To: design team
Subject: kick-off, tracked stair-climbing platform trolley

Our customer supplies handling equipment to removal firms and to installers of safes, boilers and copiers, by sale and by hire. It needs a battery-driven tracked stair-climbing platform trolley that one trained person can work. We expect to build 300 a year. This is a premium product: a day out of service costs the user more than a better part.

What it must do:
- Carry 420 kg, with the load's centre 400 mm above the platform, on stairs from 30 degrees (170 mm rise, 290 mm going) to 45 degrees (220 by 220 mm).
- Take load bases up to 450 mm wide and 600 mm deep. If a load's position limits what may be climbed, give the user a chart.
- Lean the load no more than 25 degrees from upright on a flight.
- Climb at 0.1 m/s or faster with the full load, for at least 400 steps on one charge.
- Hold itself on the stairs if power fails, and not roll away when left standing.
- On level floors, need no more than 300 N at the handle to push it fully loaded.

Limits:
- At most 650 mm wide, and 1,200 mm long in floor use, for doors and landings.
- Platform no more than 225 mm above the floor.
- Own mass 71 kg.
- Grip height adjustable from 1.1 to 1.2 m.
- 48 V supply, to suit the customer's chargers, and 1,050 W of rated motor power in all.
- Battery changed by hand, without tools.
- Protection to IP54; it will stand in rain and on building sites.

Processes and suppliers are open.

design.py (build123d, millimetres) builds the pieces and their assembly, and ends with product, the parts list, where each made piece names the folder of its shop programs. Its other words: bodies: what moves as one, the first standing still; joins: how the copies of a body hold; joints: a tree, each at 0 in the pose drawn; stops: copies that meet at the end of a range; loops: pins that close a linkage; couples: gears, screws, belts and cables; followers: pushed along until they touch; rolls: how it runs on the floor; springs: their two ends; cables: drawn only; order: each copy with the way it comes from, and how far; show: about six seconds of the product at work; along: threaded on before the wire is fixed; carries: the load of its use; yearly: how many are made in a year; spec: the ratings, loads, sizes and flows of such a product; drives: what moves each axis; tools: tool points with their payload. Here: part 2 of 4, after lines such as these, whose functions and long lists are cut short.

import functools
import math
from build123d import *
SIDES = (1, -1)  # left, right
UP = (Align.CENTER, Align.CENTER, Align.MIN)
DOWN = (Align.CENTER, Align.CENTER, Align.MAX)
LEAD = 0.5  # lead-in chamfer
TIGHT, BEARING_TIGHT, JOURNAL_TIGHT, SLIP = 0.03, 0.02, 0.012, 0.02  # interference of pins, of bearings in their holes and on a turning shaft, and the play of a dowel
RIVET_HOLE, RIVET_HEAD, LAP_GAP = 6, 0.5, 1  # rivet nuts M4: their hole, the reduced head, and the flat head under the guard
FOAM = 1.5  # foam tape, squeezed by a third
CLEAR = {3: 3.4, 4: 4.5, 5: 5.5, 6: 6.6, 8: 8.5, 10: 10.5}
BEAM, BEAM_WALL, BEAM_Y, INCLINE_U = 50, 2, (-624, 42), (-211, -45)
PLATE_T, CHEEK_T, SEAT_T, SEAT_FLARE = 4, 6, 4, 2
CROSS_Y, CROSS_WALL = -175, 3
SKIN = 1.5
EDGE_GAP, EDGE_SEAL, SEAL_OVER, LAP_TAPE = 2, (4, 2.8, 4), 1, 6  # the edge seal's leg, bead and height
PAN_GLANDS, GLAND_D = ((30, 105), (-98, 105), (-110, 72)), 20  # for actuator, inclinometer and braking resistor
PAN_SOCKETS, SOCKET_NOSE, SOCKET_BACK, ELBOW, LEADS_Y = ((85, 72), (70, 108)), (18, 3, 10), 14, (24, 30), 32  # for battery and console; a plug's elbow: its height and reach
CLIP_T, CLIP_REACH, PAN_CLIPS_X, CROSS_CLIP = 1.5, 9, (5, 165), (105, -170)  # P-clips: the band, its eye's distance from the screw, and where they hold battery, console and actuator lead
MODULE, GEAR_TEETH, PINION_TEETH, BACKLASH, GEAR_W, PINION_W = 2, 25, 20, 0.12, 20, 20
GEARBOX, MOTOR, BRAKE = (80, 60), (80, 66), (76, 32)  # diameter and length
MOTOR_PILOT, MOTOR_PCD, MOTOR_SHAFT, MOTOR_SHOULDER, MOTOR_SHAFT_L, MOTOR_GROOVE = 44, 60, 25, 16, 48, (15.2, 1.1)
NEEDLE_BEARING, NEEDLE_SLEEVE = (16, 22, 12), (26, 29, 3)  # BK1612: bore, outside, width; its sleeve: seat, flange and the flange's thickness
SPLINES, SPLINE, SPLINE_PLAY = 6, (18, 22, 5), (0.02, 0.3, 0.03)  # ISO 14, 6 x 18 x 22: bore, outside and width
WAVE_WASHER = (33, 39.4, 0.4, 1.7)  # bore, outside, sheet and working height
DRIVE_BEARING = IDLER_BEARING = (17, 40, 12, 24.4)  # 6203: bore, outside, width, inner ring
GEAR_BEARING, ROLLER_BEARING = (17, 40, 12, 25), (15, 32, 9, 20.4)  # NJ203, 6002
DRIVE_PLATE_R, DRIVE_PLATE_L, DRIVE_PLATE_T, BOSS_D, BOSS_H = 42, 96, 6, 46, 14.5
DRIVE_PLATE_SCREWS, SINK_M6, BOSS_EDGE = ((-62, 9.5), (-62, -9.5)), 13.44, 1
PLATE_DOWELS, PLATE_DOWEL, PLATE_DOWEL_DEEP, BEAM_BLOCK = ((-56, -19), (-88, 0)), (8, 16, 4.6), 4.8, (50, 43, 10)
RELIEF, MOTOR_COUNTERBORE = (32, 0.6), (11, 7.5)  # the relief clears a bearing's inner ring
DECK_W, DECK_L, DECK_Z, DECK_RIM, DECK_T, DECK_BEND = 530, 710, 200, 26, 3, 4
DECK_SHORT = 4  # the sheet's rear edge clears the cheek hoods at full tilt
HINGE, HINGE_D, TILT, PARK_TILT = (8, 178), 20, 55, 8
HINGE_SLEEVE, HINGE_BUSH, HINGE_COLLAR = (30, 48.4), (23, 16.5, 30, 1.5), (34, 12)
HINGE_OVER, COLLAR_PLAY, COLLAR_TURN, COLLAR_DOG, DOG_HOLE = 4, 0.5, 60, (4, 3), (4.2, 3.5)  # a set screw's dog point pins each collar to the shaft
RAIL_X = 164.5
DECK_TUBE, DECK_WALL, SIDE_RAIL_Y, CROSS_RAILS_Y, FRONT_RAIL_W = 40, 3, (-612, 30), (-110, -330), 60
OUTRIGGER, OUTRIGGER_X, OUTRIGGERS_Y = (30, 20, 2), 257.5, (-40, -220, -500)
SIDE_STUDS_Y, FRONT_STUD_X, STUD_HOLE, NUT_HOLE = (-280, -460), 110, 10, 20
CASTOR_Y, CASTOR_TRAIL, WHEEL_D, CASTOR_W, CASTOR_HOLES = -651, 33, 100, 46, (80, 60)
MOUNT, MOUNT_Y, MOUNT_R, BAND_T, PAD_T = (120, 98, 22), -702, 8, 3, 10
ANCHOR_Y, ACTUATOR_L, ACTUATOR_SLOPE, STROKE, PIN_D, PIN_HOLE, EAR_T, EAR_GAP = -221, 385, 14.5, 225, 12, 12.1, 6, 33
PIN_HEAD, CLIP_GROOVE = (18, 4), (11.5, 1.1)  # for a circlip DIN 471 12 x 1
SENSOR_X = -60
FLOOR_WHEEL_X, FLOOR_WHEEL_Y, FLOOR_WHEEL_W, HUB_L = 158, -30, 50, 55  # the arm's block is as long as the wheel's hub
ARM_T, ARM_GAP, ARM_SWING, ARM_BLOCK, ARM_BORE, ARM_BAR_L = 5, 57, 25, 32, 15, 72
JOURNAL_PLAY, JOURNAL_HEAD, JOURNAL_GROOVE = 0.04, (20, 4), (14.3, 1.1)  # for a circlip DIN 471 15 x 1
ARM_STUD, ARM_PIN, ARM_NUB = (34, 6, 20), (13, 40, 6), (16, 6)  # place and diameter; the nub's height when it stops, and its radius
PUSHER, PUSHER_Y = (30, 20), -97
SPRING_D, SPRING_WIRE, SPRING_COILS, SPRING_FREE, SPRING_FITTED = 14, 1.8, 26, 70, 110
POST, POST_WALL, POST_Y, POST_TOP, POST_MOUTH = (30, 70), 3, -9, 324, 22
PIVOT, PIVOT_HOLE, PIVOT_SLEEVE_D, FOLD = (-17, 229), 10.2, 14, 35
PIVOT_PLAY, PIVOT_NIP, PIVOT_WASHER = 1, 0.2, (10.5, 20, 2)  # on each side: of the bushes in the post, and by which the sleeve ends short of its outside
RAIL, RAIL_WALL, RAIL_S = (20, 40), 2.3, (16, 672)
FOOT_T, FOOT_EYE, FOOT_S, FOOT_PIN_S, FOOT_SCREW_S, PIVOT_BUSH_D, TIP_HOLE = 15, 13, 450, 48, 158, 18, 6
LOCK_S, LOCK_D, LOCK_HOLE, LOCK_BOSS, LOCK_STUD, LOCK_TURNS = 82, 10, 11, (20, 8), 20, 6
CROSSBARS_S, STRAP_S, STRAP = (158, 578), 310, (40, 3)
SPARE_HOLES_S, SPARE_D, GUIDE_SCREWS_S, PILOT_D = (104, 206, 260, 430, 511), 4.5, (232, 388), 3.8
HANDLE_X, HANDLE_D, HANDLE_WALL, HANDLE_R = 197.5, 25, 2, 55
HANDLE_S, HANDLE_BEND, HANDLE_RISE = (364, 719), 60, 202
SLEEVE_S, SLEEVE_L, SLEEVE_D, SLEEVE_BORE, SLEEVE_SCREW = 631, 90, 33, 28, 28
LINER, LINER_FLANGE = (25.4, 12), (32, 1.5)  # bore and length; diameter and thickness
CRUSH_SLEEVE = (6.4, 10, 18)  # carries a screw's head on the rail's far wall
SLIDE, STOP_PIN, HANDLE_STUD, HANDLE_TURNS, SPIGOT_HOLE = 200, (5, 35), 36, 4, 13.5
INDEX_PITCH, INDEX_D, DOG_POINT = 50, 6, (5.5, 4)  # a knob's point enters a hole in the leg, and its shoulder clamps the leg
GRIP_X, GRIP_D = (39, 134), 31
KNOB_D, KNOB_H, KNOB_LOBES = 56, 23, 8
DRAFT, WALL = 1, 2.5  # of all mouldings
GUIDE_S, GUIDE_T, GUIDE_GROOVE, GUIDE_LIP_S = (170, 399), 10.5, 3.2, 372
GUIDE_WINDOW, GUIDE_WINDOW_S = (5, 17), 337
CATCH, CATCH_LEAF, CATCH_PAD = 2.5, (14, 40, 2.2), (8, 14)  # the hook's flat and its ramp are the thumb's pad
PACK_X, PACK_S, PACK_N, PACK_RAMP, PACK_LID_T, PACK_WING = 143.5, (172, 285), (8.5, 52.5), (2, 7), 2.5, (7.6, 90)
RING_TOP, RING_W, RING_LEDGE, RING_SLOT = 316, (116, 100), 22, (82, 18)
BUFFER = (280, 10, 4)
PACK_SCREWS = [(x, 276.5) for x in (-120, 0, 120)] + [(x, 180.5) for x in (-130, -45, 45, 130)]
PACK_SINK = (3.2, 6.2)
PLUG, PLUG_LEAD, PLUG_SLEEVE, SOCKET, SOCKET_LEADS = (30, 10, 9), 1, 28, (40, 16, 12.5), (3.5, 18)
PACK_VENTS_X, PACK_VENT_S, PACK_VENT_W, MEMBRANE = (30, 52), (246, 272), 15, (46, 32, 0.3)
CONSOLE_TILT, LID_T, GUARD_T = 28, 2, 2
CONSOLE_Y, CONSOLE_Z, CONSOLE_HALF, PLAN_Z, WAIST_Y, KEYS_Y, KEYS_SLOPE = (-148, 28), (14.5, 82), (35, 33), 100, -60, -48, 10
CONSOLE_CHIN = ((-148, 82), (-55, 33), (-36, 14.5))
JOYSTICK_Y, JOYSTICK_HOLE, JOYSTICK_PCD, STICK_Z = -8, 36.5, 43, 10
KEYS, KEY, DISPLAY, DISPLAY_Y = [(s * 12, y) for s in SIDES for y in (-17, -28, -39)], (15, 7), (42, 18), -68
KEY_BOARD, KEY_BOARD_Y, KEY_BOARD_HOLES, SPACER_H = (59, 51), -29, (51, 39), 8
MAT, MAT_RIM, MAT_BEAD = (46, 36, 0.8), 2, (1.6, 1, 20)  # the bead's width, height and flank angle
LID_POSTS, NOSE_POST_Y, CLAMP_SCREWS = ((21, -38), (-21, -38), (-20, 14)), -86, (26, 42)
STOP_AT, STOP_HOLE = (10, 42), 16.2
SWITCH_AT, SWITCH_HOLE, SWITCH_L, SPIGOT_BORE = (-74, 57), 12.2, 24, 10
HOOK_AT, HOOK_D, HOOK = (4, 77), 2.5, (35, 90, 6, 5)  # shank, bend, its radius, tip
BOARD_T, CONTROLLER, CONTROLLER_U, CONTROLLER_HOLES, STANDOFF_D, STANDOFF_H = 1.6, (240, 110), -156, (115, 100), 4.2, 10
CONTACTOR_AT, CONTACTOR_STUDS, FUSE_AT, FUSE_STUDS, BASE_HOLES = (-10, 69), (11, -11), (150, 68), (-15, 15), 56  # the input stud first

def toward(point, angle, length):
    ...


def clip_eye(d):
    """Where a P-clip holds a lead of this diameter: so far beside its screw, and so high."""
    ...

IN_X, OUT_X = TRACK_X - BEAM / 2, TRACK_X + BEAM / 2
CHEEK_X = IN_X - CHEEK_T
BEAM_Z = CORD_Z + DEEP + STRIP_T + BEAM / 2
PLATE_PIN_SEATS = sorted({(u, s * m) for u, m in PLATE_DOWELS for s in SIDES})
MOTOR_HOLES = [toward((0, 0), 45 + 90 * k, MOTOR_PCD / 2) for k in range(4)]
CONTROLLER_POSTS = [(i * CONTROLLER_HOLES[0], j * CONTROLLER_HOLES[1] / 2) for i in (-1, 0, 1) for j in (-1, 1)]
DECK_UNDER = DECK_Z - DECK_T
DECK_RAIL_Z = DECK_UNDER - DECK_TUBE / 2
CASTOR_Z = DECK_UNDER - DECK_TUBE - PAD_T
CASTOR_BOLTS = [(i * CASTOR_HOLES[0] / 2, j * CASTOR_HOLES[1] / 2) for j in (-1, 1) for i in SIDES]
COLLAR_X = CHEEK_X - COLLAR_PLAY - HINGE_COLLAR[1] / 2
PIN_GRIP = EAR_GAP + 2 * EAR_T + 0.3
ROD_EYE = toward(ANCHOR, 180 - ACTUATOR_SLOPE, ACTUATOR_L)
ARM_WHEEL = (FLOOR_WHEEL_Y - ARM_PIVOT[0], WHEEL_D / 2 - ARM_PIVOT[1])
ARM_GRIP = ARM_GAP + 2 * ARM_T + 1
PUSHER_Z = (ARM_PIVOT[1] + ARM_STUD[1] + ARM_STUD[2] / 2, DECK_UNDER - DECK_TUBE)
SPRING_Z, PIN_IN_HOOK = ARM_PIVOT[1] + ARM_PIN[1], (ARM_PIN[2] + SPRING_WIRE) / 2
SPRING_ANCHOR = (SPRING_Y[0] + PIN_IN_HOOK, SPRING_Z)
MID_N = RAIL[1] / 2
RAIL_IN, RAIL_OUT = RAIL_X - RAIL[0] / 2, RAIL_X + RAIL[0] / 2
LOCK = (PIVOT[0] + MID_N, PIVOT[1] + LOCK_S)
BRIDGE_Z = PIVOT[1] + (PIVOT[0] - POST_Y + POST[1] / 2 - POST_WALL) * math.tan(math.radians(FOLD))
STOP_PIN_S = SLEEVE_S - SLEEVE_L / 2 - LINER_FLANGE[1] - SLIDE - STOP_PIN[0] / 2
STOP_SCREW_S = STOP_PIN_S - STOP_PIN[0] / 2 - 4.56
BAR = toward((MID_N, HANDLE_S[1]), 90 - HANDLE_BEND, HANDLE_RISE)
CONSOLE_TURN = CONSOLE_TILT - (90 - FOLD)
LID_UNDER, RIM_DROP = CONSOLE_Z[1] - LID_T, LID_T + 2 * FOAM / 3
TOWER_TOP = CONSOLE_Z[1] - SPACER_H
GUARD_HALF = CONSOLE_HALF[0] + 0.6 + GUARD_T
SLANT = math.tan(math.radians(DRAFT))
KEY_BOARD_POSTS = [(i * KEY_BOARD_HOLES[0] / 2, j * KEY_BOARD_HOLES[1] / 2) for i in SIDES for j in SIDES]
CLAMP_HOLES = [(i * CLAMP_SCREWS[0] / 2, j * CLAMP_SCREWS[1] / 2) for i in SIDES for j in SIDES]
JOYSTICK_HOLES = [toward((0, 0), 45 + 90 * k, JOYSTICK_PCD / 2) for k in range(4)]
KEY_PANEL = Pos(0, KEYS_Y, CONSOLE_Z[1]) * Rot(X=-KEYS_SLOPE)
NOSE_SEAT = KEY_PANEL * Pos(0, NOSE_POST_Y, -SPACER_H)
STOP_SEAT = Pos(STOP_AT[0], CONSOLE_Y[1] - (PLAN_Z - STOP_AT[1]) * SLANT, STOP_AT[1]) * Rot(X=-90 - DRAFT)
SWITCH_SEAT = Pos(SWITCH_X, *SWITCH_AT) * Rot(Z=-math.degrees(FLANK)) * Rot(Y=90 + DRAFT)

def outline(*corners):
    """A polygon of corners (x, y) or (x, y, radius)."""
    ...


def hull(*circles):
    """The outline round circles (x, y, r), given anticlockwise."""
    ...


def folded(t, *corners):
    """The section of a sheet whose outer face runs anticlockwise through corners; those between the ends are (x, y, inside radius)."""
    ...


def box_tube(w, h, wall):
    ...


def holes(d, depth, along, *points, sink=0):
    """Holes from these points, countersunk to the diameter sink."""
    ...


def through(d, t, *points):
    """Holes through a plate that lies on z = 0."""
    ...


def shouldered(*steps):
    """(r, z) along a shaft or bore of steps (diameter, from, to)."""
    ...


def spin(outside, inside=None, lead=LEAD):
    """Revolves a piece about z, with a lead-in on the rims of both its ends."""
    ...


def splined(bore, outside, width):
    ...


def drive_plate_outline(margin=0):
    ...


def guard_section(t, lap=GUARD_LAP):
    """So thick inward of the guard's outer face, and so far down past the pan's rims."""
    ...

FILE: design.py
def make_drive_plate():
    _, seat, deep, _ = DRIVE_BEARING
    with BuildPart() as plate:
        extrude(drive_plate_outline(), DRIVE_PLATE_T)
        Cylinder(BOSS_D / 2, BOSS_H, align=UP)
        chamfer(plate.edges().group_by(Axis.Z)[-1], BOSS_EDGE)
        holes(seat + SLIP, deep, (0, 0, 1), (0, 0, 0), sink=seat + 2 * LEAD)
        through(RELIEF[0], deep + RELIEF[1], (0, 0))
        through(CLEAR[6], BOSS_H, (0, 0))  # a jack screw draws the plate off its dowels
        through(PLATE_DOWEL[0] + SLIP, PLATE_DOWEL_DEEP, *PLATE_PIN_SEATS)
        holes(CLEAR[6], DRIVE_PLATE_T, (0, 0, -1), *[(*p, DRIVE_PLATE_T) for p in DRIVE_PLATE_SCREWS], sink=SINK_M6)
    return plate.part


# Deck


def make_deck_sheet():
    t, r, half = DECK_T, DECK_BEND, DECK_W / 2
    gap, relief = t + 0.3, t + r + 1
    with BuildPart() as deck:
        extrude(Plane.XZ.offset(DECK_SHORT) * folded(t, (half, -DECK_RIM), (half, 0, r), (-half, 0, r), (-half, -DECK_RIM)), DECK_L - DECK_SHORT - relief)
        extrude(Plane.YZ * folded(t, (relief - DECK_L, 0), (-DECK_L, 0, r), (-DECK_L, -DECK_RIM)), half - relief, both=True)
        with Locations(*[(s * (half - t / 2), relief - DECK_L, -relief) for s in SIDES]):
            Box(t, relief - gap, DECK_RIM - relief, align=(Align.CENTER, Align.MAX, Align.MAX))  # the rims run on past the corner reliefs
        with Locations((0, t / 2 - DECK_L, -relief)):
            Box(DECK_W - 2 * gap, t, DECK_RIM - relief, align=DOWN)
        fillet(deck.edges().filter_by(Axis.X).group_by(Axis.Z)[0].group_by(Axis.Y)[-1], 6)
        with Locations(*[(s * RAIL_X, 0, 0) for s in SIDES]):
            Box(POST[0] + 8, POST[1] - 2 * POST_Y + 8, 4 * t, mode=Mode.SUBTRACT)  # round the posts and their welds
    return deck.part


def stud_holes(*points):
    """A deck stud comes through the top wall, with 1.2 of room round its flange, and its nut through the bottom one."""
    holes(STUD_HOLE, DECK_WALL, (0, 0, -1), *[(*p, DECK_TUBE / 2) for p in points])
    holes(NUT_HOLE, DECK_WALL, (0, 0, 1), *[(*p, -DECK_TUBE / 2) for p in points])


def make_deck_side_rail():
    with BuildPart() as rail:
        extrude(Plane.XZ.offset(-SIDE_RAIL_Y[1]) * box_tube(DECK_TUBE, DECK_TUBE, DECK_WALL), SIDE_RAIL_Y[1] - SIDE_RAIL_Y[0])
        holes(HINGE_SLEEVE[0], DECK_TUBE, (1, 0, 0), (-DECK_TUBE / 2, HINGE[0], HINGE[1] - DECK_RAIL_Z))
        stud_holes(*[(0, y) for y in SIDE_STUDS_Y])
    return rail.part


def make_deck_cross_rail():
    with BuildPart() as rail:
        extrude(Plane.YZ * box_tube(DECK_TUBE, DECK_TUBE, DECK_WALL), RAIL_X - DECK_TUBE / 2, both=True)
        holes(RIVET_HOLE, DECK_WALL, (0, 0, 1), *[(SENSOR_X + s * BASE_HOLES / 2, 0, -DECK_TUBE / 2) for s in SIDES])  # for the sensor, on the rear one
        stud_holes((0, 0))
    return rail.part


def make_deck_front_rail():
    with BuildPart() as rail:
        extrude(Plane.YZ * box_tube(FRONT_RAIL_W, DECK_TUBE, DECK_WALL), RAIL_X + DECK_TUBE / 2, both=True)
        stud_holes(*[(s * FRONT_STUD_X, 0) for s in SIDES])
    return rail.part


def make_deck_nose_bar():
    with BuildPart() as bar:
        extrude(Plane.YZ * box_tube(*OUTRIGGER), OUTRIGGER_X, both=True)
    return bar.part


def make_deck_rib():
    with BuildPart() as rib:
        extrude(Plane.YZ * box_tube(*OUTRIGGER), RAIL_X - DECK_TUBE / 2, both=True)
        holes(4, OUTRIGGER[2], (0, 0, 1), (RAIL_X / 2, 0, -OUTRIGGER[1] / 2))  # vent
    return rib.part


def make_outrigger():
    with BuildPart() as outrigger:
        extrude(Plane.YZ * box_tube(*OUTRIGGER), (OUTRIGGER_X - RAIL_X - DECK_TUBE / 2) / 2, both=True)
    return outrigger.part


def make_rod_ear():
    root, top = SIDE_RAIL_Y[0] - ROD_EYE[0], DECK_UNDER - 6 - ROD_EYE[1]
    with BuildPart() as ear:
        extrude(outline((root, DECK_UNDER - DECK_TUBE + 2 - ROD_EYE[1]), (-6, -15, 8), (16, -15, 12), (16, top, 18), (root, top)), EAR_T)
        through(PIN_HOLE, EAR_T, (0, 0))
    return ear.part


def make_pusher():
    """Hangs from a side rail, and bears on the stud of a wheel arm"""
    with BuildPart() as pusher:
        Box(*PUSHER, PUSHER_Z[1] - PUSHER_Z[0], align=UP)
    return pusher.part


def make_castor_pad():
    half, front, rear = MOUNT[0] / 2 - BAND_T, MOUNT_Y + BAND_T - CASTOR_Y, SIDE_RAIL_Y[0] - 1 - CASTOR_Y
    with BuildPart() as pad:
        extrude(outline((-half, rear), (-half, front, MOUNT_R), (half, front, MOUNT_R), (half, rear)), PAD_T)
        through(8, PAD_T, *CASTOR_BOLTS)
    return pad.part


def make_castor_band():
    half, (_, length, height) = MOUNT[0] / 2, MOUNT
    with BuildPart() as band:
        extrude(folded(BAND_T, (-half, length), (-half, 0, MOUNT_R), (half, 0, MOUNT_R), (half, length)), -height)
    return band.part


def make_hinge_sleeve():
    d, length = HINGE_SLEEVE
    with BuildPart() as sleeve:
        spin(shouldered((d - 0.2, 0, length)), shouldered((HINGE_BUSH[0], 0, length)), lead=0.8)
    return sleeve.part


def make_hinge_shaft():
    with BuildPart() as shaft:
        spin(shouldered((HINGE_D - 0.04, -IN_X - HINGE_OVER, IN_X + HINGE_OVER)), lead=1)
        holes(*DOG_HOLE, (-1, 0, 0), *[(HINGE_D / 2, 0, s * COLLAR_X) for s in SIDES])
        with Locations(*[Plane((HINGE_D / 2 - DOG_HOLE[1], 0, s * COLLAR_X), z_dir=(-1, 0, 0)) for s in SIDES]):
            Cone(DOG_HOLE[0] / 2, 0, 0.3 * DOG_HOLE[0], align=UP, mode=Mode.SUBTRACT)
    return shaft.part


def make_hinge_collar():
    d, length = HINGE_COLLAR
    with BuildPart() as collar:
        spin(shouldered((d, 0, length)), shouldered((HINGE_D, 0, length)))
        holes(6, d / 2, (1, 0, 0), (0, 0, length / 2))
    return collar.part


def headed_pin(d, hole, plate, grip, head, groove):
    """Tight in the hole of the plate under its head, so that only what lies between the plates turns on it; a circlip secures it."""
    end = -grip - groove[1]
    with BuildPart() as pin:
        spin(shouldered((d, end - 3, end), (groove[0], end, -grip), (d, -grip, -plate), (hole + TIGHT, 1 - plate, 0), (head[0], 0, head[1])))
    return pin.part


def make_actuator_pin():
    return headed_pin(PIN_D, PIN_HOLE, EAR_T, PIN_GRIP, PIN_HEAD, CLIP_GROOVE)


def post_windows():
    """Seen from the front; the lower one is open down to the deck, and the bridge between the two is the folded frame's stop."""
    with BuildSketch() as windows:
        for low, high, radius in ((DECK_UNDER - 10, BRIDGE_Z - 8, 6), (BRIDGE_Z, POST_TOP + 10, 2.5)):
            with Locations((0, (low + high) / 2)):
                RectangleRounded(POST_MOUTH, high - low, radius)
    return windows.sketch


def make_post():
    with BuildPart() as post:
        extrude(Plane.XY.offset(DECK_UNDER) * box_tube(*POST, POST_WALL), POST_TOP - DECK_UNDER)
        extrude(Plane.XZ.offset(POST[1] / 2) * post_windows(), -POST_WALL - 2, mode=Mode.SUBTRACT)
        holes(PIVOT_SLEEVE_D, POST[0], (1, 0, 0), (-POST[0] / 2, PIVOT[0] - POST_Y, PIVOT[1]))
        holes(LOCK_D, POST[0], (1, 0, 0), (-POST[0] / 2, LOCK[0] - POST_Y, LOCK[1]))
    return post.part


def make_lock_boss():
    with BuildPart() as boss:
        spin(shouldered((LOCK_BOSS[0], 0, LOCK_BOSS[1])))
        through(LOCK_D, LOCK_BOSS[1], (0, 0))
    return boss.part


# Wheel arms


def make_arm_plate():
    """Its nub meets the cross member when the wheel is up."""
    high, r = ARM_NUB
    nub = toward(toward((0, 0), 180 - ARM_SWING, ARM_BLOCK / 2 - r), 90 - ARM_SWING, high)
    with BuildPart() as plate:
        extrude(hull((0, 0, 14), (*ARM_WHEEL, 16), (*ARM_PIN[:2], 9), (*nub, r)), ARM_T)
        through(ARM_BORE, ARM_T, (0, 0), ARM_WHEEL)
        for y, z, d in (ARM_STUD, ARM_PIN):
            through(d + 0.3, ARM_T, (y, z))
    return plate.part


def arm_bar(d):
    with BuildPart() as bar:
        Cylinder(d / 2, ARM_BAR_L)
    return bar.part


def make_arm_stud():
    return arm_bar(ARM_STUD[2])


def make_arm_pin():
    return arm_bar(ARM_PIN[2])


def make_arm_block():
    with BuildPart() as block:
        Box(ARM_BLOCK, ARM_BLOCK, HUB_L)
        Cylinder(ARM_BORE / 2, ARM_GAP, mode=Mode.SUBTRACT)
    return block.part


def make_arm_journal():
    """Goes in through both plates of an arm: one turns in the block's greased bore, and another carries the wheel."""
    return headed_pin(ARM_BORE - JOURNAL_PLAY, ARM_BORE, ARM_T, ARM_GRIP, JOURNAL_HEAD, JOURNAL_GROOVE)


def make_spring_lug():
    """Two of them stand on the cross member, and carry the pin that the spring is hooked on."""
    root, foot = BEAM_Z + BEAM / 2 - SPRING_Z, CROSS_Y - SPRING_ANCHOR[0]
    with BuildPart() as lug:
        extrude(outline((-8, -8, 7), (foot - 20, root), (foot + 5, root), (foot + 5, root + 8, 4), (-8, 10, 7)), PLATE_T)
        through(ARM_PIN[2] + 0.3, PLATE_T, (0, 0))
    return lug.part


def make_arm_spring():
    """Hooked over two pins: 90 N with the wheel down, and 49 N with it up, where the arm's weight asks 23 N."""
    r, bore = SPRING_D / 2, SPRING_D - 2 * SPRING_WIRE
    with BuildPart() as spring:
        Cylinder(r, SPRING_FITTED, align=UP)
        through(bore, SPRING_FITTED, (0, 0))
        with Locations((0, 0, 0), (0, 0, SPRING_FITTED)):
            Box(bore - 2, SPRING_D, 2 * bore, mode=Mode.SUBTRACT)  # the eyes of its hooks
    return spring.part


# Load frame and handle


def rail_section():
    w, h = RAIL[0] / 2, RAIL[1] / 2
    side = [(w, -h, 1.2), (w, -1), (w - 0.6, 0), (w, 1), (w, h, 1.2)]
    with BuildSketch() as section:
        add(outline(*side, *[(-c[0], *c[1:]) for c in side[::-1]]))
        RectangleRounded(RAIL[0] - 2 * RAIL_WALL, RAIL[1] - 2 * RAIL_WALL, 0.5, mode=Mode.SUBTRACT)
    return section.sketch


def make_frame_rail():
    drilled = {8: [FOOT_PIN_S], LOCK_HOLE: [LOCK_S], CLEAR[8]: [FOOT_SCREW_S, SLEEVE_S], CLEAR[6]: [SLEEVE_S + s * SLEEVE_SCREW for s in SIDES], PILOT_D: [*GUIDE_SCREWS_S, STOP_SCREW_S], SPARE_D: SPARE_HOLES_S}
    with BuildPart() as rail:
        extrude(Plane.XY.offset(RAIL_S[0]) * rail_section(), RAIL_S[1] - RAIL_S[0])
        for d, places in drilled.items():
            holes(d, RAIL[0], (1, 0, 0), *[(-RAIL[0] / 2, 0, s) for s in places])
        holes(CRUSH_SLEEVE[1] + 0.2, RAIL_WALL, (1, 0, 0), *[(-RAIL[0] / 2, 0, s) for s in drilled[CLEAR[6]]])
    return rail.part


def make_upper_crossbar():
    with BuildPart() as bar:
        extrude(rail_section(), RAIL_IN, both=True)
        holes(4.5, RAIL_WALL, (1, 0, 0), (-RAIL[0] / 2, 8, 0))  # vent
    return bar.part


def make_lower_crossbar():
    with BuildPart() as bar:
        extrude(rail_section(), RAIL_IN, both=True)
        holes(12, RAIL[0], (1, 0, 0), (-RAIL[0] / 2, 0, 0))  # battery lead
        holes(CLEAR[4], RAIL_WALL, (-1, 0, 0), *[(RAIL[0] / 2, 0, s * BASE_HOLES / 2) for s in SIDES])
        holes(11, RAIL_WALL, (1, 0, 0), *[(-RAIL[0] / 2, 0, s * BASE_HOLES / 2) for s in SIDES])  # the plug's nuts go in here
    return bar.part


def make_strap():
    with BuildPart() as strap:
        Box(2 * RAIL_IN, STRAP[1], STRAP[0])
    return strap.part


def make_rail_foot():
    """Runs up inside the rail well past the strap's welds, and bears the load that leans on the frame."""
    front, rear = RAIL_WALL + 0.5, RAIL[1] - RAIL_WALL - 0.5
    with BuildPart() as foot:
        with BuildSketch():
            add(outline((0, -FOOT_EYE), (rear - 2, -FOOT_EYE, 16), (rear, 10), (rear, FOOT_S, 3), (front, FOOT_S, 3), (front, 0)))
            Circle(FOOT_EYE)
        extrude(amount=FOOT_T)
        through(PIVOT_BUSH_D, FOOT_T, (0, 0))
        through(8 - TIGHT, FOOT_T, (MID_N, FOOT_PIN_S))
        through(8, FOOT_T, (MID_N, FOOT_SCREW_S))
        through(LOCK_HOLE, FOOT_T, (MID_N, LOCK_S))
        through(TIP_HOLE, FOOT_T, *[(MID_N, s) for s in (*GUIDE_SCREWS_S, STOP_SCREW_S)])  # for the tips of the rail's screws
    return foot.part


def make_pivot_bush():
    flange = (POST[0] - 2 * POST_WALL - FOOT_T) / 2 - PIVOT_PLAY
    with BuildPart() as bush:
        spin(shouldered((PIVOT_BUSH_D + 0.08, -7, 0), (24, 0, flange)), shouldered((PIVOT_SLEEVE_D + 0.15, -7, flange)))
    return bush.part


def make_pivot_sleeve():
    """Goes in from outside, through both walls of the post and the bushes that turn on it. The bolt nips the walls, and then bears on it"""
    half = POST[0] / 2 - PIVOT_NIP
    with BuildPart() as sleeve:
        spin(shouldered((PIVOT_SLEEVE_D - 0.05, -half, half)), shouldered((PIVOT_HOLE, -half, half)))
    return sleeve.part


def sleeve_section(bore=SLEEVE_BORE):
    with BuildSketch() as section:
        Circle(SLEEVE_D / 2)
        Rectangle(HANDLE_X - RAIL_OUT, 22, align=(Align.MAX, Align.CENTER))
        with Locations((0, SLEEVE_D / 2 + 1.5)):
            Circle(4.5)
            Circle(2, mode=Mode.SUBTRACT)  # screw port
        Circle(bore / 2, mode=Mode.SUBTRACT)
    return section.sketch


def make_handle_sleeve():
    foot = HANDLE_X - RAIL_OUT
    with BuildPart() as sleeve:
        extrude(sleeve_section(), SLEEVE_L / 2, both=True)
        holes(8, foot, (1, 0, 0), (-foot, 0, 0))
        holes(6, foot, (1, 0, 0), *[(-foot, 0, s * SLEEVE_SCREW) for s in SIDES])
    return sleeve.part


def make_sleeve_liner():
    """One in each end of a sleeve, so that the handle slides when it is pulled by its grips"""
    (bore, length), (flange, t) = LINER, LINER_FLANGE
    with BuildPart() as liner:
        spin(shouldered((SLEEVE_BORE + 0.08, -length, 0), (flange, 0, t)), shouldered((bore, -length, t)), lead=0.3)
    return liner.part


def make_handle():
    side = [(MID_N, HANDLE_S[0]), (MID_N, HANDLE_S[1]), BAR]
    with BuildPart() as handle:
        with BuildLine():
            FilletPolyline(*[(HANDLE_X, *p) for p in side], *[(-HANDLE_X, *p) for p in side[::-1]], radius=HANDLE_R)
        with BuildSketch(Plane((HANDLE_X, *side[0]))):
            Circle(HANDLE_D / 2)
            Circle(HANDLE_D / 2 - HANDLE_WALL, mode=Mode.SUBTRACT)
        sweep()
        for s in SIDES:
            holes(STOP_PIN[0] - TIGHT, 2 * HANDLE_D, (s, 0, 0), (s * (HANDLE_X - HANDLE_D), MID_N, STOP_PIN_S))
            holes(INDEX_D, HANDLE_D, (-s, 0, 0), *[(s * HANDLE_X, MID_N, SLEEVE_S - out) for out in range(0, SLIDE + 1, INDEX_PITCH)])
            holes(PILOT_D, HANDLE_D, (0, *toward((0, 0), CONSOLE_TURN - 90, 1)), (s * CLAMP_SCREWS[0] / 2, *BAR))  # locks a saddle clip
        holes(SPIGOT_HOLE, HANDLE_D, (0, *toward((0, 0), 90 + CONSOLE_TURN, 1)), (0, *BAR))  # console lead
    return handle.part


def make_grip():
    with BuildPart() as grip:
        Cylinder(GRIP_D / 2, GRIP_X[1] - GRIP_X[0], align=UP)
        through(HANDLE_D - 0.7, GRIP_X[1] - GRIP_X[0], (0, 0))
    return grip.part

# Battery


def guide_body(inset=0):
    """The middle of a battery guide, between its two grooves, or the room in it; it lies on the rail at z = 0."""
    half, (s0, s1) = MID_N - PACK_N[0] - 0.35 - inset, GUIDE_S
    with BuildPart() as body:
        extrude(outline((-half, s0 + inset, 1), (half, s0 + inset, 1), (half, s1 - inset, half - 0.5), (-half, s1 - inset, half - 0.5)), GUIDE_T - inset, taper=DRAFT)
    return body.part


def guide_counterbores(inset=0):
    with BuildPart() as cones:
        with Locations(*[(0, s, WALL - 2 * inset) for s in GUIDE_SCREWS_S]):
            Cone(4.9 + inset, 4.9 + inset + GUIDE_T * SLANT, 1.2 * GUIDE_T, align=UP)
    return cones.part


def guide_hollow():
    return guide_body(WALL) - guide_counterbores(1.5)


def make_battery_guide():
    """The same piece serves both sides; the pack's lid runs in its front groove, and the square hook of its leaf drops in over the pack's shoulder."""
    lip, (s0, _), (wide, long, t), catch = MID_N - PACK_N[0] - 0.35 + GUIDE_GROOVE, GUIDE_S, CATCH_LEAF, PACK_S[1]
    with BuildPart() as guide:
        add(guide_body())
        extrude(outline((-lip - WALL, s0), (lip + WALL, s0), (lip + WALL, GUIDE_LIP_S), (lip - 4, GUIDE_LIP_S + 7), (4 - lip, GUIDE_LIP_S + 7), (-lip - WALL, GUIDE_LIP_S)), WALL)
        for s in SIDES:
            extrude(outline((s * lip, s0), (s * (lip + WALL), s0), (s * (lip + WALL), GUIDE_LIP_S), (s * (lip + 1.4), GUIDE_LIP_S), (s * lip, GUIDE_LIP_S - 8)), GUIDE_T, taper=DRAFT)
        add(guide_hollow(), mode=Mode.SUBTRACT)
        add(guide_counterbores(), mode=Mode.SUBTRACT)
        through(CLEAR[5], WALL, *[(0, s) for s in GUIDE_SCREWS_S])
        with BuildSketch():
            with Locations((0, catch - 3)):
                Rectangle(wide + 2.4, long, align=(Align.CENTER, Align.MIN))
            with Locations((0, GUIDE_WINDOW_S)):
                RectangleRounded(*GUIDE_WINDOW, 1)
        extrude(amount=GUIDE_T, mode=Mode.SUBTRACT)
        hook = [(catch + sum(CATCH_PAD), GUIDE_T), (catch + CATCH_PAD[0], GUIDE_T + CATCH), (catch, GUIDE_T + CATCH), (catch, GUIDE_T)]
        extrude(Plane.YZ * outline((catch + long, GUIDE_T), *hook, (catch - 1.6, GUIDE_T), (catch - 1.6, GUIDE_T - t), (catch + long, GUIDE_T - t)), wide / 2, both=True)
    return guide.part


def pack_corners(notch):
    """The square shoulder is locked until a thumb presses its hook aside; the ramp on the other one lifts its hook by itself."""
    half, (s0, s1), (wide, _, high) = PACK_X, PACK_S, SOCKET
    foot = [*([(wide / 2 + 0.1, s0 + high), (wide / 2 + 0.1, s0)] if notch else []), (half, s0)]
    return [*foot, (half, s1 - PACK_RAMP[1]), (half - PACK_RAMP[0], s1), (-half, s1), *[(-x, s) for x, s in foot[::-1]]]


def pack_form(inset=0):
    """The battery case over its rim at z = 0, or the room in it."""
    (s0, s1), deep = PACK_S, PACK_N[1] - PACK_N[0] - inset
    slide = 1.35 * inset
    with BuildPart() as form:
        extrude(offset(outline(*pack_corners(True)), -inset, kind=Kind.INTERSECTION, mode=Mode.PRIVATE) if inset else outline(*pack_corners(True)), deep, dir=(0, 0, 1), taper=DRAFT)
        side = outline((s0 - 1, 0), (s1 + 1, 0), (s1 + 1, 18 - slide), (s1 - 42 - 0.3 * inset, deep, 9 - inset), (s0 + 24 + 0.4 * inset, deep, 9 - inset), (s0 - 1, 18 - slide))
        extrude(Plane.YZ * side, PACK_X, both=True, mode=Mode.INTERSECT)
    return form.part


def make_battery_case():
    with BuildPart() as bosses:
        with Locations(*PACK_SCREWS):
            Cone(3, 3 + 40 * SLANT, 40, align=UP)
            Cone(1.2, 1.1, 10.5, align=UP, mode=Mode.SUBTRACT)
    with BuildPart() as case:
        add(pack_form())
        add(pack_form(WALL) - bosses.part, mode=Mode.SUBTRACT)
        holes(SOCKET_LEADS[0], WALL + 2, (0, 1, 0), *[(s * SOCKET_LEADS[1] / 2, PACK_S[0] + SOCKET[2] - 1, MID_N - PACK_N[0]) for s in SIDES])
    return case.part


def make_battery_lid():
    """The bar of its carrying ring is folded to the rear: a ledge that four fingers get under, where the strap covers the ring's slot."""
    (s0, s1), (wing, length), t = PACK_S, PACK_WING, PACK_LID_T
    (root, neck), fold = [w / 2 for w in RING_W], RING_TOP - 3 * t
    with BuildPart() as lid:
        with BuildSketch():
            add(outline(*pack_corners(False)))
            add(outline((-PACK_X - wing + 3, s0), (PACK_X + wing - 3, s0), (PACK_X + wing, s0 + 8), (PACK_X + wing, s0 + length, 3), (-PACK_X - wing, s0 + length, 3), (-PACK_X - wing, s0 + 8)))
            add(outline((-root, s1), (root, s1), (neck, fold), (-neck, fold)))
            with Locations((0, s1 + RING_SLOT[1] / 2)):
                SlotOverall(*RING_SLOT, mode=Mode.SUBTRACT)
            with Locations(*[(x, 0) for x in PACK_VENTS_X]):
                add(outline((0, PACK_VENT_S[0], 1), *[(s * PACK_VENT_W / 2, PACK_VENT_S[1], 1) for s in SIDES]), mode=Mode.SUBTRACT)
        extrude(amount=t)
        extrude(Plane.YZ * folded(t, (fold, 0), (RING_TOP, 0, t), (RING_TOP, RING_LEDGE)), neck, both=True)
        fillet(lid.edges().filter_by(Axis.Y).group_by(Axis.Z)[-1], 8)
        holes(PACK_SINK[0], PACK_LID_T, (0, 0, 1), *[(*p, 0) for p in PACK_SCREWS], sink=PACK_SINK[1])
    return lid.part


# Console


def console_plan(inset=0):
    """Seen along the joystick."""
    (nose, rear), (waist, tip) = CONSOLE_Y, CONSOLE_HALF
    side = [(waist - inset, rear - inset, 12 - inset), (waist - inset, WAIST_Y), (tip - inset, nose + inset, 20 - inset)]
    return outline(*side, *[(-c[0], *c[1:]) for c in side[::-1]])


def seam(drop=LID_T):
    """The line so far under the lid's top, from beyond the nose to beyond the rear."""
    kink, reach = (KEYS_Y - drop * math.tan(math.radians(KEYS_SLOPE / 2)), CONSOLE_Z[1] - drop), 140
    return [toward(kink, 180 - KEYS_SLOPE, reach), kink, toward(kink, 0, reach)]


def console_form(inset=0):
    """The console's shell up to its rim, or the room in it."""
    nose, knee, heel = CONSOLE_CHIN
    chin = [(y, z + inset * rise) for (y, z), rise in ((nose, 1.13), (knee, 1.25), (heel, 1))]
    with BuildPart() as form:
        extrude(Plane.XY.offset(PLAN_Z) * console_plan(inset), PLAN_Z, dir=(0, 0, -1), taper=DRAFT)
        side = outline(*seam(RIM_DROP), (seam(RIM_DROP)[2][0], chin[2][1]), (*chin[2], 8 - inset), (*chin[1], 12 + inset), chin[0])
        extrude(Plane.YZ * side, 50, both=True, mode=Mode.INTERSECT)
    return form.part


def nose_tower(r, drop):
    """Rises along the joystick to a face that lies so far under the nose's standoff, parallel to the keys."""
    x, y, z = (NOSE_SEAT * Pos(Z=-WALL - 5)).position
    with BuildPart() as tower:
        with Locations((x, y, z + 12)):
            Cone(r + 0.6 * SLANT * 40, r, 40, align=DOWN)
        split(bisect_by=Plane(NOSE_SEAT).offset(-drop), keep=Keep.BOTTOM)
    return tower.part


def tower_bores():
    """The lid's screws go up these."""
    with BuildPart() as bores:
        with Locations(*[(*p, TOWER_TOP - WALL) for p in LID_POSTS]):
            Cone(3.1 + 0.6 * SLANT * 60, 3.1, 60, align=DOWN)
        add(nose_tower(4.2, WALL))
    return bores.part


def insert_bores():
    """For M5 heat-set inserts, from below."""
    with BuildPart() as bores:
        with Locations(*[(*p, CONSOLE_Z[0]) for p in CLAMP_HOLES]):
            Cone(3.04, 2.96, 9, align=UP)
    return bores.part


def console_spigot():
    """Guards the console's lead where it enters the bar."""
    with BuildPart() as spigot:
        with Locations((0, 0, CONSOLE_Z[0])):
            Cone(SPIGOT_HOLE / 2 - 0.3, SPIGOT_HOLE / 2 - 0.2, GUARD_T + HANDLE_WALL + 1, align=DOWN)
    return spigot.part


def make_console_shell():
    floor = CONSOLE_Z[0]
    with BuildPart() as shell:
        add(console_form())
        add(console_form(WALL), mode=Mode.SUBTRACT)
        with Locations(*[(*p, floor + 1) for p in CLAMP_HOLES]):
            Cone(5.5, 5.35, 8, align=UP)
        with Locations(*[(*p, TOWER_TOP) for p in LID_POSTS]):
            add(Cone(5.1 + 0.6 * SLANT * 60, 5.1, 60, align=DOWN, mode=Mode.PRIVATE))
        add(nose_tower(6.2, 0))
        add(console_form(), mode=Mode.INTERSECT)
        add(console_spigot())
        add(tower_bores(), mode=Mode.SUBTRACT)
        holes(CLEAR[3], WALL, (0, 0, -1), *[(*p, TOWER_TOP) for p in LID_POSTS])
        with Locations((NOSE_SEAT * Pos(Z=-WALL / 2)).position):
            Cylinder(1.8, 2 * WALL, mode=Mode.SUBTRACT)
        add(insert_bores(), mode=Mode.SUBTRACT)
        holes(SPIGOT_BORE, 12, (0, 0, -1), (0, 0, floor + WALL))  # passes the lead with its plug on
        for seat, d in ((STOP_SEAT, STOP_HOLE), (SWITCH_SEAT, SWITCH_HOLE)):
            with Locations(seat):
                Cylinder(d / 2, 2 * WALL + 1, mode=Mode.SUBTRACT)
    return shell.part


def make_console_lid():
    top, (nose, kink, rear) = CONSOLE_Z[1], seam()
    stretch = (KEYS_Y - CONSOLE_Y[0]) * (1 / math.cos(math.radians(KEYS_SLOPE)) - 1)
    with BuildPart() as blank:
        extrude(split(console_plan(), Plane.XZ.offset(5 - KEYS_Y), Keep.BOTTOM, mode=Mode.PRIVATE), 2 * top)
        extrude(KEY_PANEL * split(Pos(Y=-KEYS_Y - stretch) * console_plan(), Plane.XZ, mode=Mode.PRIVATE), 2 * LID_T, both=True)
    with BuildPart() as lid:
        extrude(Plane.YZ * folded(LID_T, nose, (*kink, LID_T), rear), 50, both=True)
        add(blank.part, mode=Mode.INTERSECT)
        with Locations((0, JOYSTICK_Y, top)):
            Cylinder(JOYSTICK_HOLE / 2, LID_T, align=DOWN, mode=Mode.SUBTRACT)
        holes(CLEAR[3], LID_T, (0, 0, -1), *[(x, JOYSTICK_Y + y, top) for x, y in JOYSTICK_HOLES])
        holes(STANDOFF_D, LID_T, (0, 0, -1), *[(*p, top) for p in LID_POSTS])
        with BuildSketch(Plane(KEY_PANEL)):
            with Locations(*KEYS):
                SlotOverall(KEY[0] + 0.6, KEY[1] + 0.6)
            with Locations((0, DISPLAY_Y)):
                Rectangle(DISPLAY[0] + 0.4, DISPLAY[1] + 0.4)
            with Locations((0, NOSE_POST_Y), *[(x, KEY_BOARD_Y + y) for x, y in KEY_BOARD_POSTS]):
                Circle(STANDOFF_D / 2)
        extrude(amount=-LID_T, mode=Mode.SUBTRACT)
    return lid.part


def make_left_console_guard():
    """Its foot carries the console on the bar, its cheek shields the joystick. One U so deep can't be folded"""
    under, top = HANDLE_D / 2, CONSOLE_Z[1]
    cheek = outline((-37, 0), (-37, under + 5), (-58, 36, 4), (-33, top - 2, 6), (-12, top + 4, 40), (13, top + 6), (15, top + 11, 2), (21, top + 11, 2), (27, under + 5), (27, 0))
    with BuildPart() as guard:
        extrude(Plane.XZ * folded(GUARD_T, (SPIGOT_HOLE / 2 + 0.5, under), (GUARD_HALF, under, GUARD_T), (GUARD_HALF, 100)), 70, both=True)
        extrude(Plane.YZ * cheek, 50, both=True, mode=Mode.INTERSECT)
        holes(CLEAR[5], GUARD_T, (0, 0, 1), *[(*p, under) for p in CLAMP_HOLES])
    return guard.part


def make_right_console_guard():
    return mirror(make_left_console_guard(), Plane.YZ)


def mat_plan(inset, z):
    with BuildSketch(Plane.XY.offset(z)) as plan:
        with Locations((0, KEYS[1][1])):
            RectangleRounded(MAT[0] - 2 * inset, MAT[1] - 2 * inset, 4 - inset)
    return plan.sketch


def make_key_mat():
    """Lies under the lid, from z = 0 down, and each key rests on a switch. The board bears on its closed rim, and squeezes the bead on that against the lid, all round the keys' slots."""
    (wide, high, flank), deep = MAT_BEAD, SPACER_H - LID_T
    foot, lean = (MAT_RIM - wide) / 2, high * math.tan(math.radians(flank))
    with BuildPart() as mat:
        loft([mat_plan(0, 0), mat_plan(deep * SLANT, -deep)])
        loft([mat_plan(MAT_RIM - deep * SLANT, -deep), mat_plan(MAT_RIM - MAT[2] * SLANT, -MAT[2])], mode=Mode.SUBTRACT)
        loft([mat_plan(foot, 0), mat_plan(foot + lean, high)])
        loft([mat_plan(foot + wide, 0), mat_plan(foot + wide - lean, high)], mode=Mode.SUBTRACT)
        with BuildSketch():
            with Locations(*KEYS):
                SlotOverall(*KEY)
        extrude(amount=LID_T + 0.8)
        fillet(mat.edges().group_by(Axis.Z)[-1], 0.7)
    return mat.part


def make_hook():
    """For a key ring or a strap's loose end, 10 N; its shank runs along y."""
    shank, angle, radius, tip = HOOK
    with BuildPart() as hook:
        with BuildLine(Plane.YZ):
            Line((0, 0), (shank, 0))
            JernArc((shank, 0), (1, 0), radius, -angle)
            PolarLine(toward((shank, -radius), 90 - angle, radius), tip, -angle)
        with BuildSketch(Plane.XZ):
            Circle(HOOK_D / 2)
        sweep()
    return hook.part


def bare_board(size, hole, posts):
    with BuildPart() as board:
        with BuildSketch():
            RectangleRounded(*size, 2)
        extrude(amount=BOARD_T)
        through(hole, BOARD_T, *posts)
    return board.part


def make_controller_board():
    return bare_board(CONTROLLER, 3.2, CONTROLLER_POSTS)


def make_key_board():
    return bare_board(KEY_BOARD, 3.2, KEY_BOARD_POSTS)


# Bought units


def make_gearbox():
    with BuildPart() as gearbox:
        spin(shouldered((GEARBOX[0], -GEARBOX[1], 0), (MOTOR_PILOT - 0.02, 0, 3)))
        holes(MOTOR_SHAFT + 0.2, 23, (0, 0, -1), (0, 0, 3))
        holes(6, 12, (0, 0, -1), *[(*p, 0) for p in MOTOR_HOLES])
    return gearbox.part


def make_motor():
    with BuildPart() as motor:
        spin(shouldered((MOTOR[0], -GEARBOX[1] - MOTOR[1], -GEARBOX[1])), lead=2)
        with Locations((MOTOR[0] / 2, 0, -GEARBOX[1] - MOTOR[1] / 2)):
            Box(16, 24, 36)  # outlet of the power and Hall leads
    return motor.part


def make_brake():
    face = -GEARBOX[1] - MOTOR[1]
    with BuildPart() as brake:
        spin(shouldered((BRAKE[0], face - BRAKE[1], face)), lead=2)
    return brake.part


def make_output_shaft():
    end = MOTOR_SHOULDER + PINION_W + MOTOR_GROOVE[1]
    with BuildPart() as shaft:
        spin(shouldered((MOTOR_SHAFT, -19.8, MOTOR_SHOULDER), (MOTOR_GROOVE[0], MOTOR_SHOULDER, end), (NEEDLE_BEARING[0], end, MOTOR_SHAFT_L)))
        extrude(Plane.XY.offset(MOTOR_SHOULDER) * splined(*[size - play for size, play in zip(SPLINE, SPLINE_PLAY)]), PINION_W)
    return shaft.part


def make_needle_bearing():
    """Its drawn cup is closed at the outer end; needles and cage are one ring with it"""
    bore, outside, length = NEEDLE_BEARING
    with BuildPart() as bearing:
        spin(shouldered((outside, 0, length)))
        holes(bore + 0.03, length - 1, (0, 0, 1), (0, 0, 0), sink=bore + 2 * LEAD)
    return bearing.part


def make_actuator_housing():
    """From the rear pin, which lies along x; the motor is beside the tube."""
    with BuildPart() as housing:
        with BuildSketch(Plane.XY.offset(27)):
            with Locations((30, 0)):
                SlotCenterToCenter(60, 66)
        extrude(amount=48)
        fillet(housing.edges().group_by(Axis.Z)[0] + housing.edges().group_by(Axis.Z)[-1], 4)
        extrude(Plane.YZ * outline((-16, 28), (-16, -16, 15.9), (16, -16, 15.9), (16, 28)), 16, both=True)
        with Locations((0, 0, 75)):
            Cylinder(25, ACTUATOR_L - 100, align=UP)
        with Locations((0, 0, ACTUATOR_L - 25)):
            Cylinder(26, 14, align=DOWN)  # end cap with the wiper
        with Locations((60, 0, 75)):
            Cylinder(30, 130, align=UP)
        fillet(housing.edges().filter_by(GeomType.CIRCLE).sort_by_distance((90, 0, 205))[0], 5)
        holes(30.3, ACTUATOR_L, (0, 0, 1), (0, 0, 75))
        holes(PIN_HOLE, 40, (1, 0, 0), (-20, 0, 0))
    return housing.part


def make_actuator_rod():
    with BuildPart() as rod:
        spin(shouldered((30, 75, ACTUATOR_L + 14)), lead=3)
        holes(PIN_HOLE, 40, (1, 0, 0), (-20, 0, ACTUATOR_L))
    return rod.part


def make_castor_plate():
    with BuildPart() as plate:
        with BuildSketch():
            RectangleRounded(100, 84, 8)
        extrude(amount=-3)
        with Locations((0, 0, -3)):
            Cylinder(32, 9, align=DOWN)  # ball races
        holes(9, 3, (0, 0, -1), *[(*p, 0) for p in CASTOR_BOLTS])
    return plate.part


def make_castor_fork():
    crown, axle_z, gap = -12.1, WHEEL_D / 2 - CASTOR_Z, CASTOR_W / 2 + 1.5
    leg = outline((-22, crown), (29, crown), (CASTOR_TRAIL + 29, axle_z - 13, 5), (CASTOR_TRAIL - 7, axle_z - 17, 5), (CASTOR_TRAIL - 23, axle_z + 6, 30))
    with BuildPart() as fork:
        extrude(Plane.YZ * leg, gap + 3, both=True)
        with Locations((0, 0, crown - 4)):
            Box(2 * gap, 200, 200, align=DOWN, mode=Mode.SUBTRACT)
        with Locations((0, 0, crown)):
            Cylinder(30, 4, align=DOWN)
        with BuildSketch(Plane.YZ):
            with Locations((CASTOR_TRAIL, axle_z)):
                Circle(6)
        extrude(amount=gap + 3, both=True)
        for s in SIDES:
            with BuildSketch(Plane.YZ.offset(s * (gap + 3))):
                with Locations((CASTOR_TRAIL, axle_z)):
                    RegularPolygon(8, 6, major_radius=False)  # axle bolt and nut
            extrude(amount=s * 6.5)
    return fork.part


def wheel(width, bore, hub, boss=15):
    with BuildPart() as part:
        side = [(bore / 2, hub / 2), (boss, hub / 2), (boss + 2, width / 2 - 3), (36, width / 2 - 3), (38, width / 2), (WHEEL_D / 2, width / 2, 5)]
        revolve(Plane.XZ * outline(*side, *[(c[0], -c[1], *c[2:]) for c in side[::-1]]), Axis.Z)
    return part.part


def make_castor_wheel():
    return wheel(CASTOR_W, 12.1, CASTOR_W + 2.6)


def make_floor_wheel():
    return wheel(FLOOR_WHEEL_W, ROLLER_BEARING[3] + 0.1, HUB_L - 1, boss=20)


def make_wheel_bush():
    """The inner rings of a floor wheel's two ball bearings, and the tube between them."""
    with BuildPart() as bush:
        spin(shouldered((ROLLER_BEARING[3], -HUB_L / 2, HUB_L / 2)), shouldered((ARM_BORE, -HUB_L / 2, HUB_L / 2)))
    return bush.part


def star_knob(d, stud, point=None):
    with BuildPart() as knob:
        with BuildSketch(Plane.XY.offset(10)) as star:
            Circle(KNOB_D / 2)
            with PolarLocations(KNOB_D / 2 + 3.5, KNOB_LOBES):
                Circle(7, mode=Mode.SUBTRACT)
            fillet(star.vertices(), 2.5)
        extrude(amount=KNOB_H - 10)
        fillet(knob.edges().group_by(Axis.Z)[-1], 2)
        Cylinder(9, 10, align=UP)
        Cylinder(d / 2, stud, align=DOWN)
        if point:
            Cylinder(point[0] / 2, stud + point[1], align=DOWN)
        chamfer(knob.edges().sort_by(Axis.Z)[0], 0.8)
    return knob.part


def tube_cap(w, h, wall, high, deep):
    with BuildPart() as cap:
        with BuildSketch():
            RectangleRounded(w, h, 1.5 if w < DECK_TUBE else wall + 1.5)
        extrude(amount=high)
        fillet(cap.edges().group_by(Axis.Z)[-1], 1.2)
        with BuildSketch():
            RectangleRounded(w - 2 * wall, h - 2 * wall, 2)
        extrude(amount=-deep)
    return cap.part


def make_saddle_clip():
    r, reach, foot = HANDLE_D / 2, CLAMP_SCREWS[1] / 2, HANDLE_D / 2 - 0.5
    with BuildPart() as clip:
        with BuildSketch(Plane.YZ):
            add(outline((-r - 1.5, foot), (-r - 1.5, -r - 1.5, r + 1.49), (r + 1.5, -r - 1.5, r + 1.49), (r + 1.5, foot)))
            with Locations((0, foot)):
                Rectangle(2 * reach + 11, 1.5, align=(Align.CENTER, Align.MAX))
            Circle(r, mode=Mode.SUBTRACT)
            Rectangle(2 * r, r, align=(Align.CENTER, Align.MIN), mode=Mode.SUBTRACT)
        extrude(amount=7, both=True)
        holes(CLEAR[5], 3, (0, 0, -1), *[(0, s * reach, r) for s in SIDES])
        holes(4.9, r + 2, (0, 0, -1), (0, 0, 0))  # drilled with the bar, for a locking screw
    return clip.part


def make_joystick_base():
    with BuildPart() as base:
        boot = [(25, 0), (25, 5, 1.5), (16, 5), (19, 8, 1), (15, 11), (19.5, 14, 1), (19.5, 16.5, 1), (7.5, 24), (6.5, 23), (4, STICK_Z), (0, STICK_Z)]
        revolve(Plane.XZ * outline((0, -26), (18, -26), (18, 0), *boot), Axis.Z)
        with Locations((0, 0, STICK_Z)):
            Sphere(6.1, mode=Mode.SUBTRACT)
        holes(3, 4, (0, 0, 1), *[(*p, 0) for p in JOYSTICK_HOLES])
    return base.part


def make_joystick_lever():
    with BuildPart() as lever:
        revolve(Plane.XZ * outline((0, 0), (2.5, 0), (2.5, 16), (4.5, 17), (7, 30, 8), (6, 41, 5.5), (0, 41)), Axis.Z)
        Sphere(6)
    return lever.part


def make_display():
    with BuildPart() as display:
        Box(*DISPLAY, LID_T - 0.3, align=UP)
        Box(DISPLAY[0] + 4, DISPLAY[1] + 4, 4, align=DOWN)
    return display.part


def make_stop_body():
    with BuildPart() as body:
        spin(shouldered((15.6, -34, -10), (16, -10, 0), (20, 0, 5)))
        holes(13.4, 5, (0, 0, -1), (0, 0, 5))
    return body.part


def make_stop_head():
    with BuildPart() as head:
        revolve(Plane.XZ * outline((0, 4), (6.55, 4), (6.55, 13), (15, 13, 1.5), (15, 27, 7), (0, 27)), Axis.Z)
    return head.part


def make_switch_body():
    with BuildPart() as body:
        spin(shouldered((11.6, -SWITCH_L, -10), (12, -10, 0), (16, 0, 3)))
        Box(5, 2, 24, mode=Mode.SUBTRACT)
    return body.part


def make_switch_key():
    with BuildPart() as key:
        with BuildSketch(Plane.XZ):
            with Locations((0, 14)):
                RectangleRounded(18, 18, 5)
            with Locations((0, -3)):
                Rectangle(5, 18)
        extrude(amount=1, both=True)
    return key.part


def make_cell_block():
    (s0, s1), deep = (PACK_S[0] + SOCKET[2] + WALL + 1, PACK_S[1] - 12.5), PACK_N[1] - PACK_N[0] - WALL
    with BuildPart() as block:
        extrude(Plane.YZ * outline((s0, MEMBRANE[2], 9), (s1, MEMBRANE[2], 9), (s1, 21, 9), (s1 - 32, deep, 9), (s0 + 11, deep, 9), (s0, 29, 9)), PACK_X - WALL - 1, both=True)
    return block.part


def make_vent_membrane():
    """Inside the lid, over both vents: it lets air through and keeps water out"""
    with BuildPart() as membrane:
        with BuildSketch():
            RectangleRounded(*MEMBRANE[:2], 3)
        extrude(amount=MEMBRANE[2])
    return membrane.part


def make_battery_socket():
    with BuildPart() as socket:
        Box(*SOCKET, align=UP)
        extrude(outline(*plug_corners(0.2)), PLUG[2] + 0.5, mode=Mode.SUBTRACT)
        chamfer(socket.faces().sort_by(Axis.Z)[0].inner_wires()[0].edges(), PLUG_LEAD)
    return socket.part


def plug_corners(play):
    x, y = PLUG[0] / 2 + play, PLUG[1] / 2 + play
    return [(-x, -y), (x, -y), (x, y - 3), (x - 3, y), (-x, y)]  # one corner is cut off, as a key


def make_battery_plug():
    with BuildPart() as plug:
        Box(BASE_HOLES + 14, 18, 3, align=UP)
        extrude(Plane.XY.offset(3) * outline(*plug_corners(0)), PLUG[2])
        chamfer(plug.edges().group_by(Axis.Z)[-1], PLUG_LEAD)
        Cylinder(5.8, PLUG_SLEEVE, align=DOWN)  # this sleeve grips the lead's sheath, and guides it out of the crossbar
        holes(CLEAR[4], 3, (0, 0, -1), *[(s * BASE_HOLES / 2, 0, 3) for s in SIDES], sink=8.96)
    return plug.part


def make_battery_buffer():
    """The pack stands on it, and is pushed into it until the hook drops in."""
    with BuildPart() as strip:
        Box(*BUFFER, align=(Align.CENTER, Align.MIN, Align.MIN))
    return strip.part


def flanged_case(length, width, height, terminals, apart=BASE_HOLES, screws=4):
    """An electric part that two screws or studs hold by its base."""
    with BuildPart() as case:
        with BuildSketch():
            RectangleRounded(apart + 12, 16, 4)
        extrude(amount=3)
        with BuildSketch():
            RectangleRounded(length, width, 5)
        extrude(amount=height)
        through(CLEAR[screws], 3, *[(s * apart / 2, 0) for s in SIDES])
        if terminals:
            with Locations(*[(x, 0, height) for x in terminals]):
                Cylinder(3, 8, align=UP)
    return case.part


def edge_seal(s):
    """Its leg is stuck under the guard's edge, its bead is squeezed against the cheek, and its ends against the pan's rims"""
    leg, bead, high = EDGE_SEAL
    with BuildPart() as seal:
        extrude(guard_section(high, SEAL_OVER), leg, dir=(0, 0, -s))
        extrude(guard_section(SKIN), leg, dir=(0, 0, -s), mode=Mode.SUBTRACT)
        extrude(guard_section(high, SEAL_OVER), bead, dir=(0, 0, s))
    return seal.part


def make_lap_seal():
    """On the pan's outside, above the guard's screws"""
    with BuildPart() as seal:
        Box(2 * CHEEK_X, FOAM, LAP_TAPE, align=(Align.CENTER, Align.MIN, Align.MAX))
    return seal.part


def make_console_seal():
    """Between the lid and the shell's rim"""
    with BuildPart() as seal:
        extrude(console_plan(0.3), PLAN_Z + 10, dir=(0, 0, 1))
        extrude(console_plan(0.2 + WALL), PLAN_Z + 10, dir=(0, 0, 1), mode=Mode.SUBTRACT)
        extrude(Plane.YZ * outline(*seam(), *seam(LID_T + FOAM)[::-1]), 50, both=True, mode=Mode.INTERSECT)
    return seal.part


def make_cable_gland():
    with BuildPart() as gland:
        spin(shouldered((GLAND_D, -8, 0), (23, 0, 21)), shouldered((13, -8, 21)), lead=1)
        with BuildSketch():
            RegularPolygon(12, 6, major_radius=False)
            Circle(8, mode=Mode.SUBTRACT)
        extrude(amount=4)
    return gland.part


def make_panel_socket():
    d, flange, nose = SOCKET_NOSE
    with BuildPart() as body:
        spin(shouldered((GLAND_D, -SOCKET_BACK, 0), (d, 0, nose)))
        hexagon(24, flange)
    return body.part


def make_angled_plug():
    """Its coupling ring screws on to a panel socket; its lead leaves along x."""
    (d, flange, nose), (high, reach) = SOCKET_NOSE, ELBOW
    with BuildPart() as plug:
        spin(shouldered((24, flange + 0.5, nose + 4), (20, nose + 4, high + 9)), lead=1)
        holes(d, nose, (0, 0, 1), (0, 0, 0))
        with Locations(Plane((0, 0, high), z_dir=(1, 0, 0))):
            Cylinder(7.5, reach, align=UP)
    return plug.part


def cable_clip(d):
    """Its screw is at the origin, and its lead runs along x."""
    aside, r = clip_eye(d)
    with BuildPart() as clip:
        with BuildSketch(Plane.YZ):
            add(outline((-6, 0), (aside + r, 0, r - 0.5), (aside + r, 2 * r, r - 0.1), (CLIP_REACH, 2 * r, r - 0.1), (CLIP_REACH, CLIP_T), (-6, CLIP_T)))
            with Locations((aside, r)):
                Circle(d / 2, mode=Mode.SUBTRACT)
        extrude(amount=5, both=True)
        through(CLEAR[5], CLIP_T, (0, 0))
    return clip.part


def make_hole_plug():
    with BuildPart() as plug:
        revolve(Plane.XZ * outline((0, -4), (1.6, -4), (2.3, -SKIN - 0.1), (2, -SKIN - 0.1), (2, 0), (3, 0), (2.6, 0.8), (0, 1)), Axis.Z)
    return plug.part


# Standard parts


def socket(af, z, depth):
    with BuildSketch(Plane.XY.offset(z)) as key:
        RegularPolygon(af / 2, 6, major_radius=False)
    extrude(key.sketch, -depth, mode=Mode.SUBTRACT)


def screw(d, length, head, af, depth):
    """head: its outline (r, z) from the shank to its top."""
    with BuildPart() as part:
        revolve(Plane.XZ * outline((0, -length), (0.42 * d, -length), (d / 2, 0.08 * d - length), *head, (0, head[-1][1])), Axis.Z)
        socket(af, head[-1][1], depth)
    return part.part


def cap_screw(d, length):
    r, af = {6: (5, 5), 8: (6.5, 6)}[d]
    return screw(d, length, [(d / 2, 0), (r, 0), (r, 0.9 * d), (r - 0.1 * d, d)], af, 0.55 * d)


def button_screw(d, length):
    r, af = {3: (2.85, 2), 4: (3.8, 2.5), 5: (4.75, 3), 6: (5.25, 4), 8: (7, 5)}[d]
    return screw(d, length, [(d / 2, 0), (r, 0), (r, 0.28 * d, 0.2 * d), (0.4 * d, 0.55 * d)], af, 0.33 * d)


def sunk_screw(d, length):
    return screw(d, length, [(d / 2, -0.62 * d), (1.12 * d, 0)], {3: 2, 4: 2.5, 5: 3, 6: 4}[d], 0.4 * d)


def set_screw(d, length):
    return screw(d, length, [(d / 2, 0)], d / 2, 0.5 * d)


def make_collar_screw():
    length, (dog, long) = (HINGE_COLLAR[0] - HINGE_D) / 2, COLLAR_DOG
    with BuildPart() as part:
        spin(shouldered((dog, -length - long, -length), (6, -length, 0)), lead=0.3)
        socket(3, 0, 3)
    return part.part


def tapping_screw(d, length):
    return screw(d, length, [(d / 2, 0), (0.95 * d, 0), (0.95 * d, 0.45 * d), (0.6 * d, 0.83 * d)], 0.6 * d, 0.5 * d)


def hexagon(af, height):
    with BuildSketch() as flats:
        RegularPolygon(af / 2, 6, major_radius=False)
    extrude(flats.sketch, height)


def hex_bolt(d, length):
    with BuildPart() as bolt:
        spin(shouldered((d, -length, 1)))
        hexagon(*{8: (13, 5.3), 10: (16, 6.4)}[d])
    return bolt.part


def nut(d, insert=False):
    af, height, collar = {4: (7, 3.2, 5), 8: (13, 6.8, 9.2), 10: (16, 8.4, 11.4), 20: (24, 4, 0)}[d]
    with BuildPart() as part:
        hexagon(af, height)
        if insert:
            Cylinder(0.45 * af, collar, align=UP)
        through(d, 20, (0, 0))
    return part.part


def make_flange_nut():
    with BuildPart() as part:
        hexagon(10, 6)
        Cylinder(7.1, 1.1, align=UP)
        through(6, 6, (0, 0))
    return part.part


def make_wave_washer():
    bore, outside, t, high = WAVE_WASHER
    rim = lambda d: Edge.make_spline([(*toward((0, 0), a, d / 2), (high - t) / 2 * (1 + math.cos(math.radians(3 * a)))) for a in range(0, 360, 10)], periodic=True)
    with BuildPart() as washer:
        extrude(Face.make_surface_from_curves(rim(bore), rim(outside)), t, dir=(0, 0, 1))
    return washer.part


def ring(bore, outside, z0, z1):
    with BuildPart() as part:
        revolve(Plane.XZ * outline((bore / 2, z0), (outside / 2, z0), (outside / 2, z1), (bore / 2, z1)), Axis.Z)
    return part.part


def inner_ring(bearing):
    return ring(bearing[0], bearing[3], 0, bearing[2])


def outer_ring(bearing):
    return ring(bearing[3] + 0.6, bearing[1], 0, bearing[2])


def dowel(d, length):
    with BuildPart() as pin:
        spin(shouldered((d, 0, length)))
    return pin.part
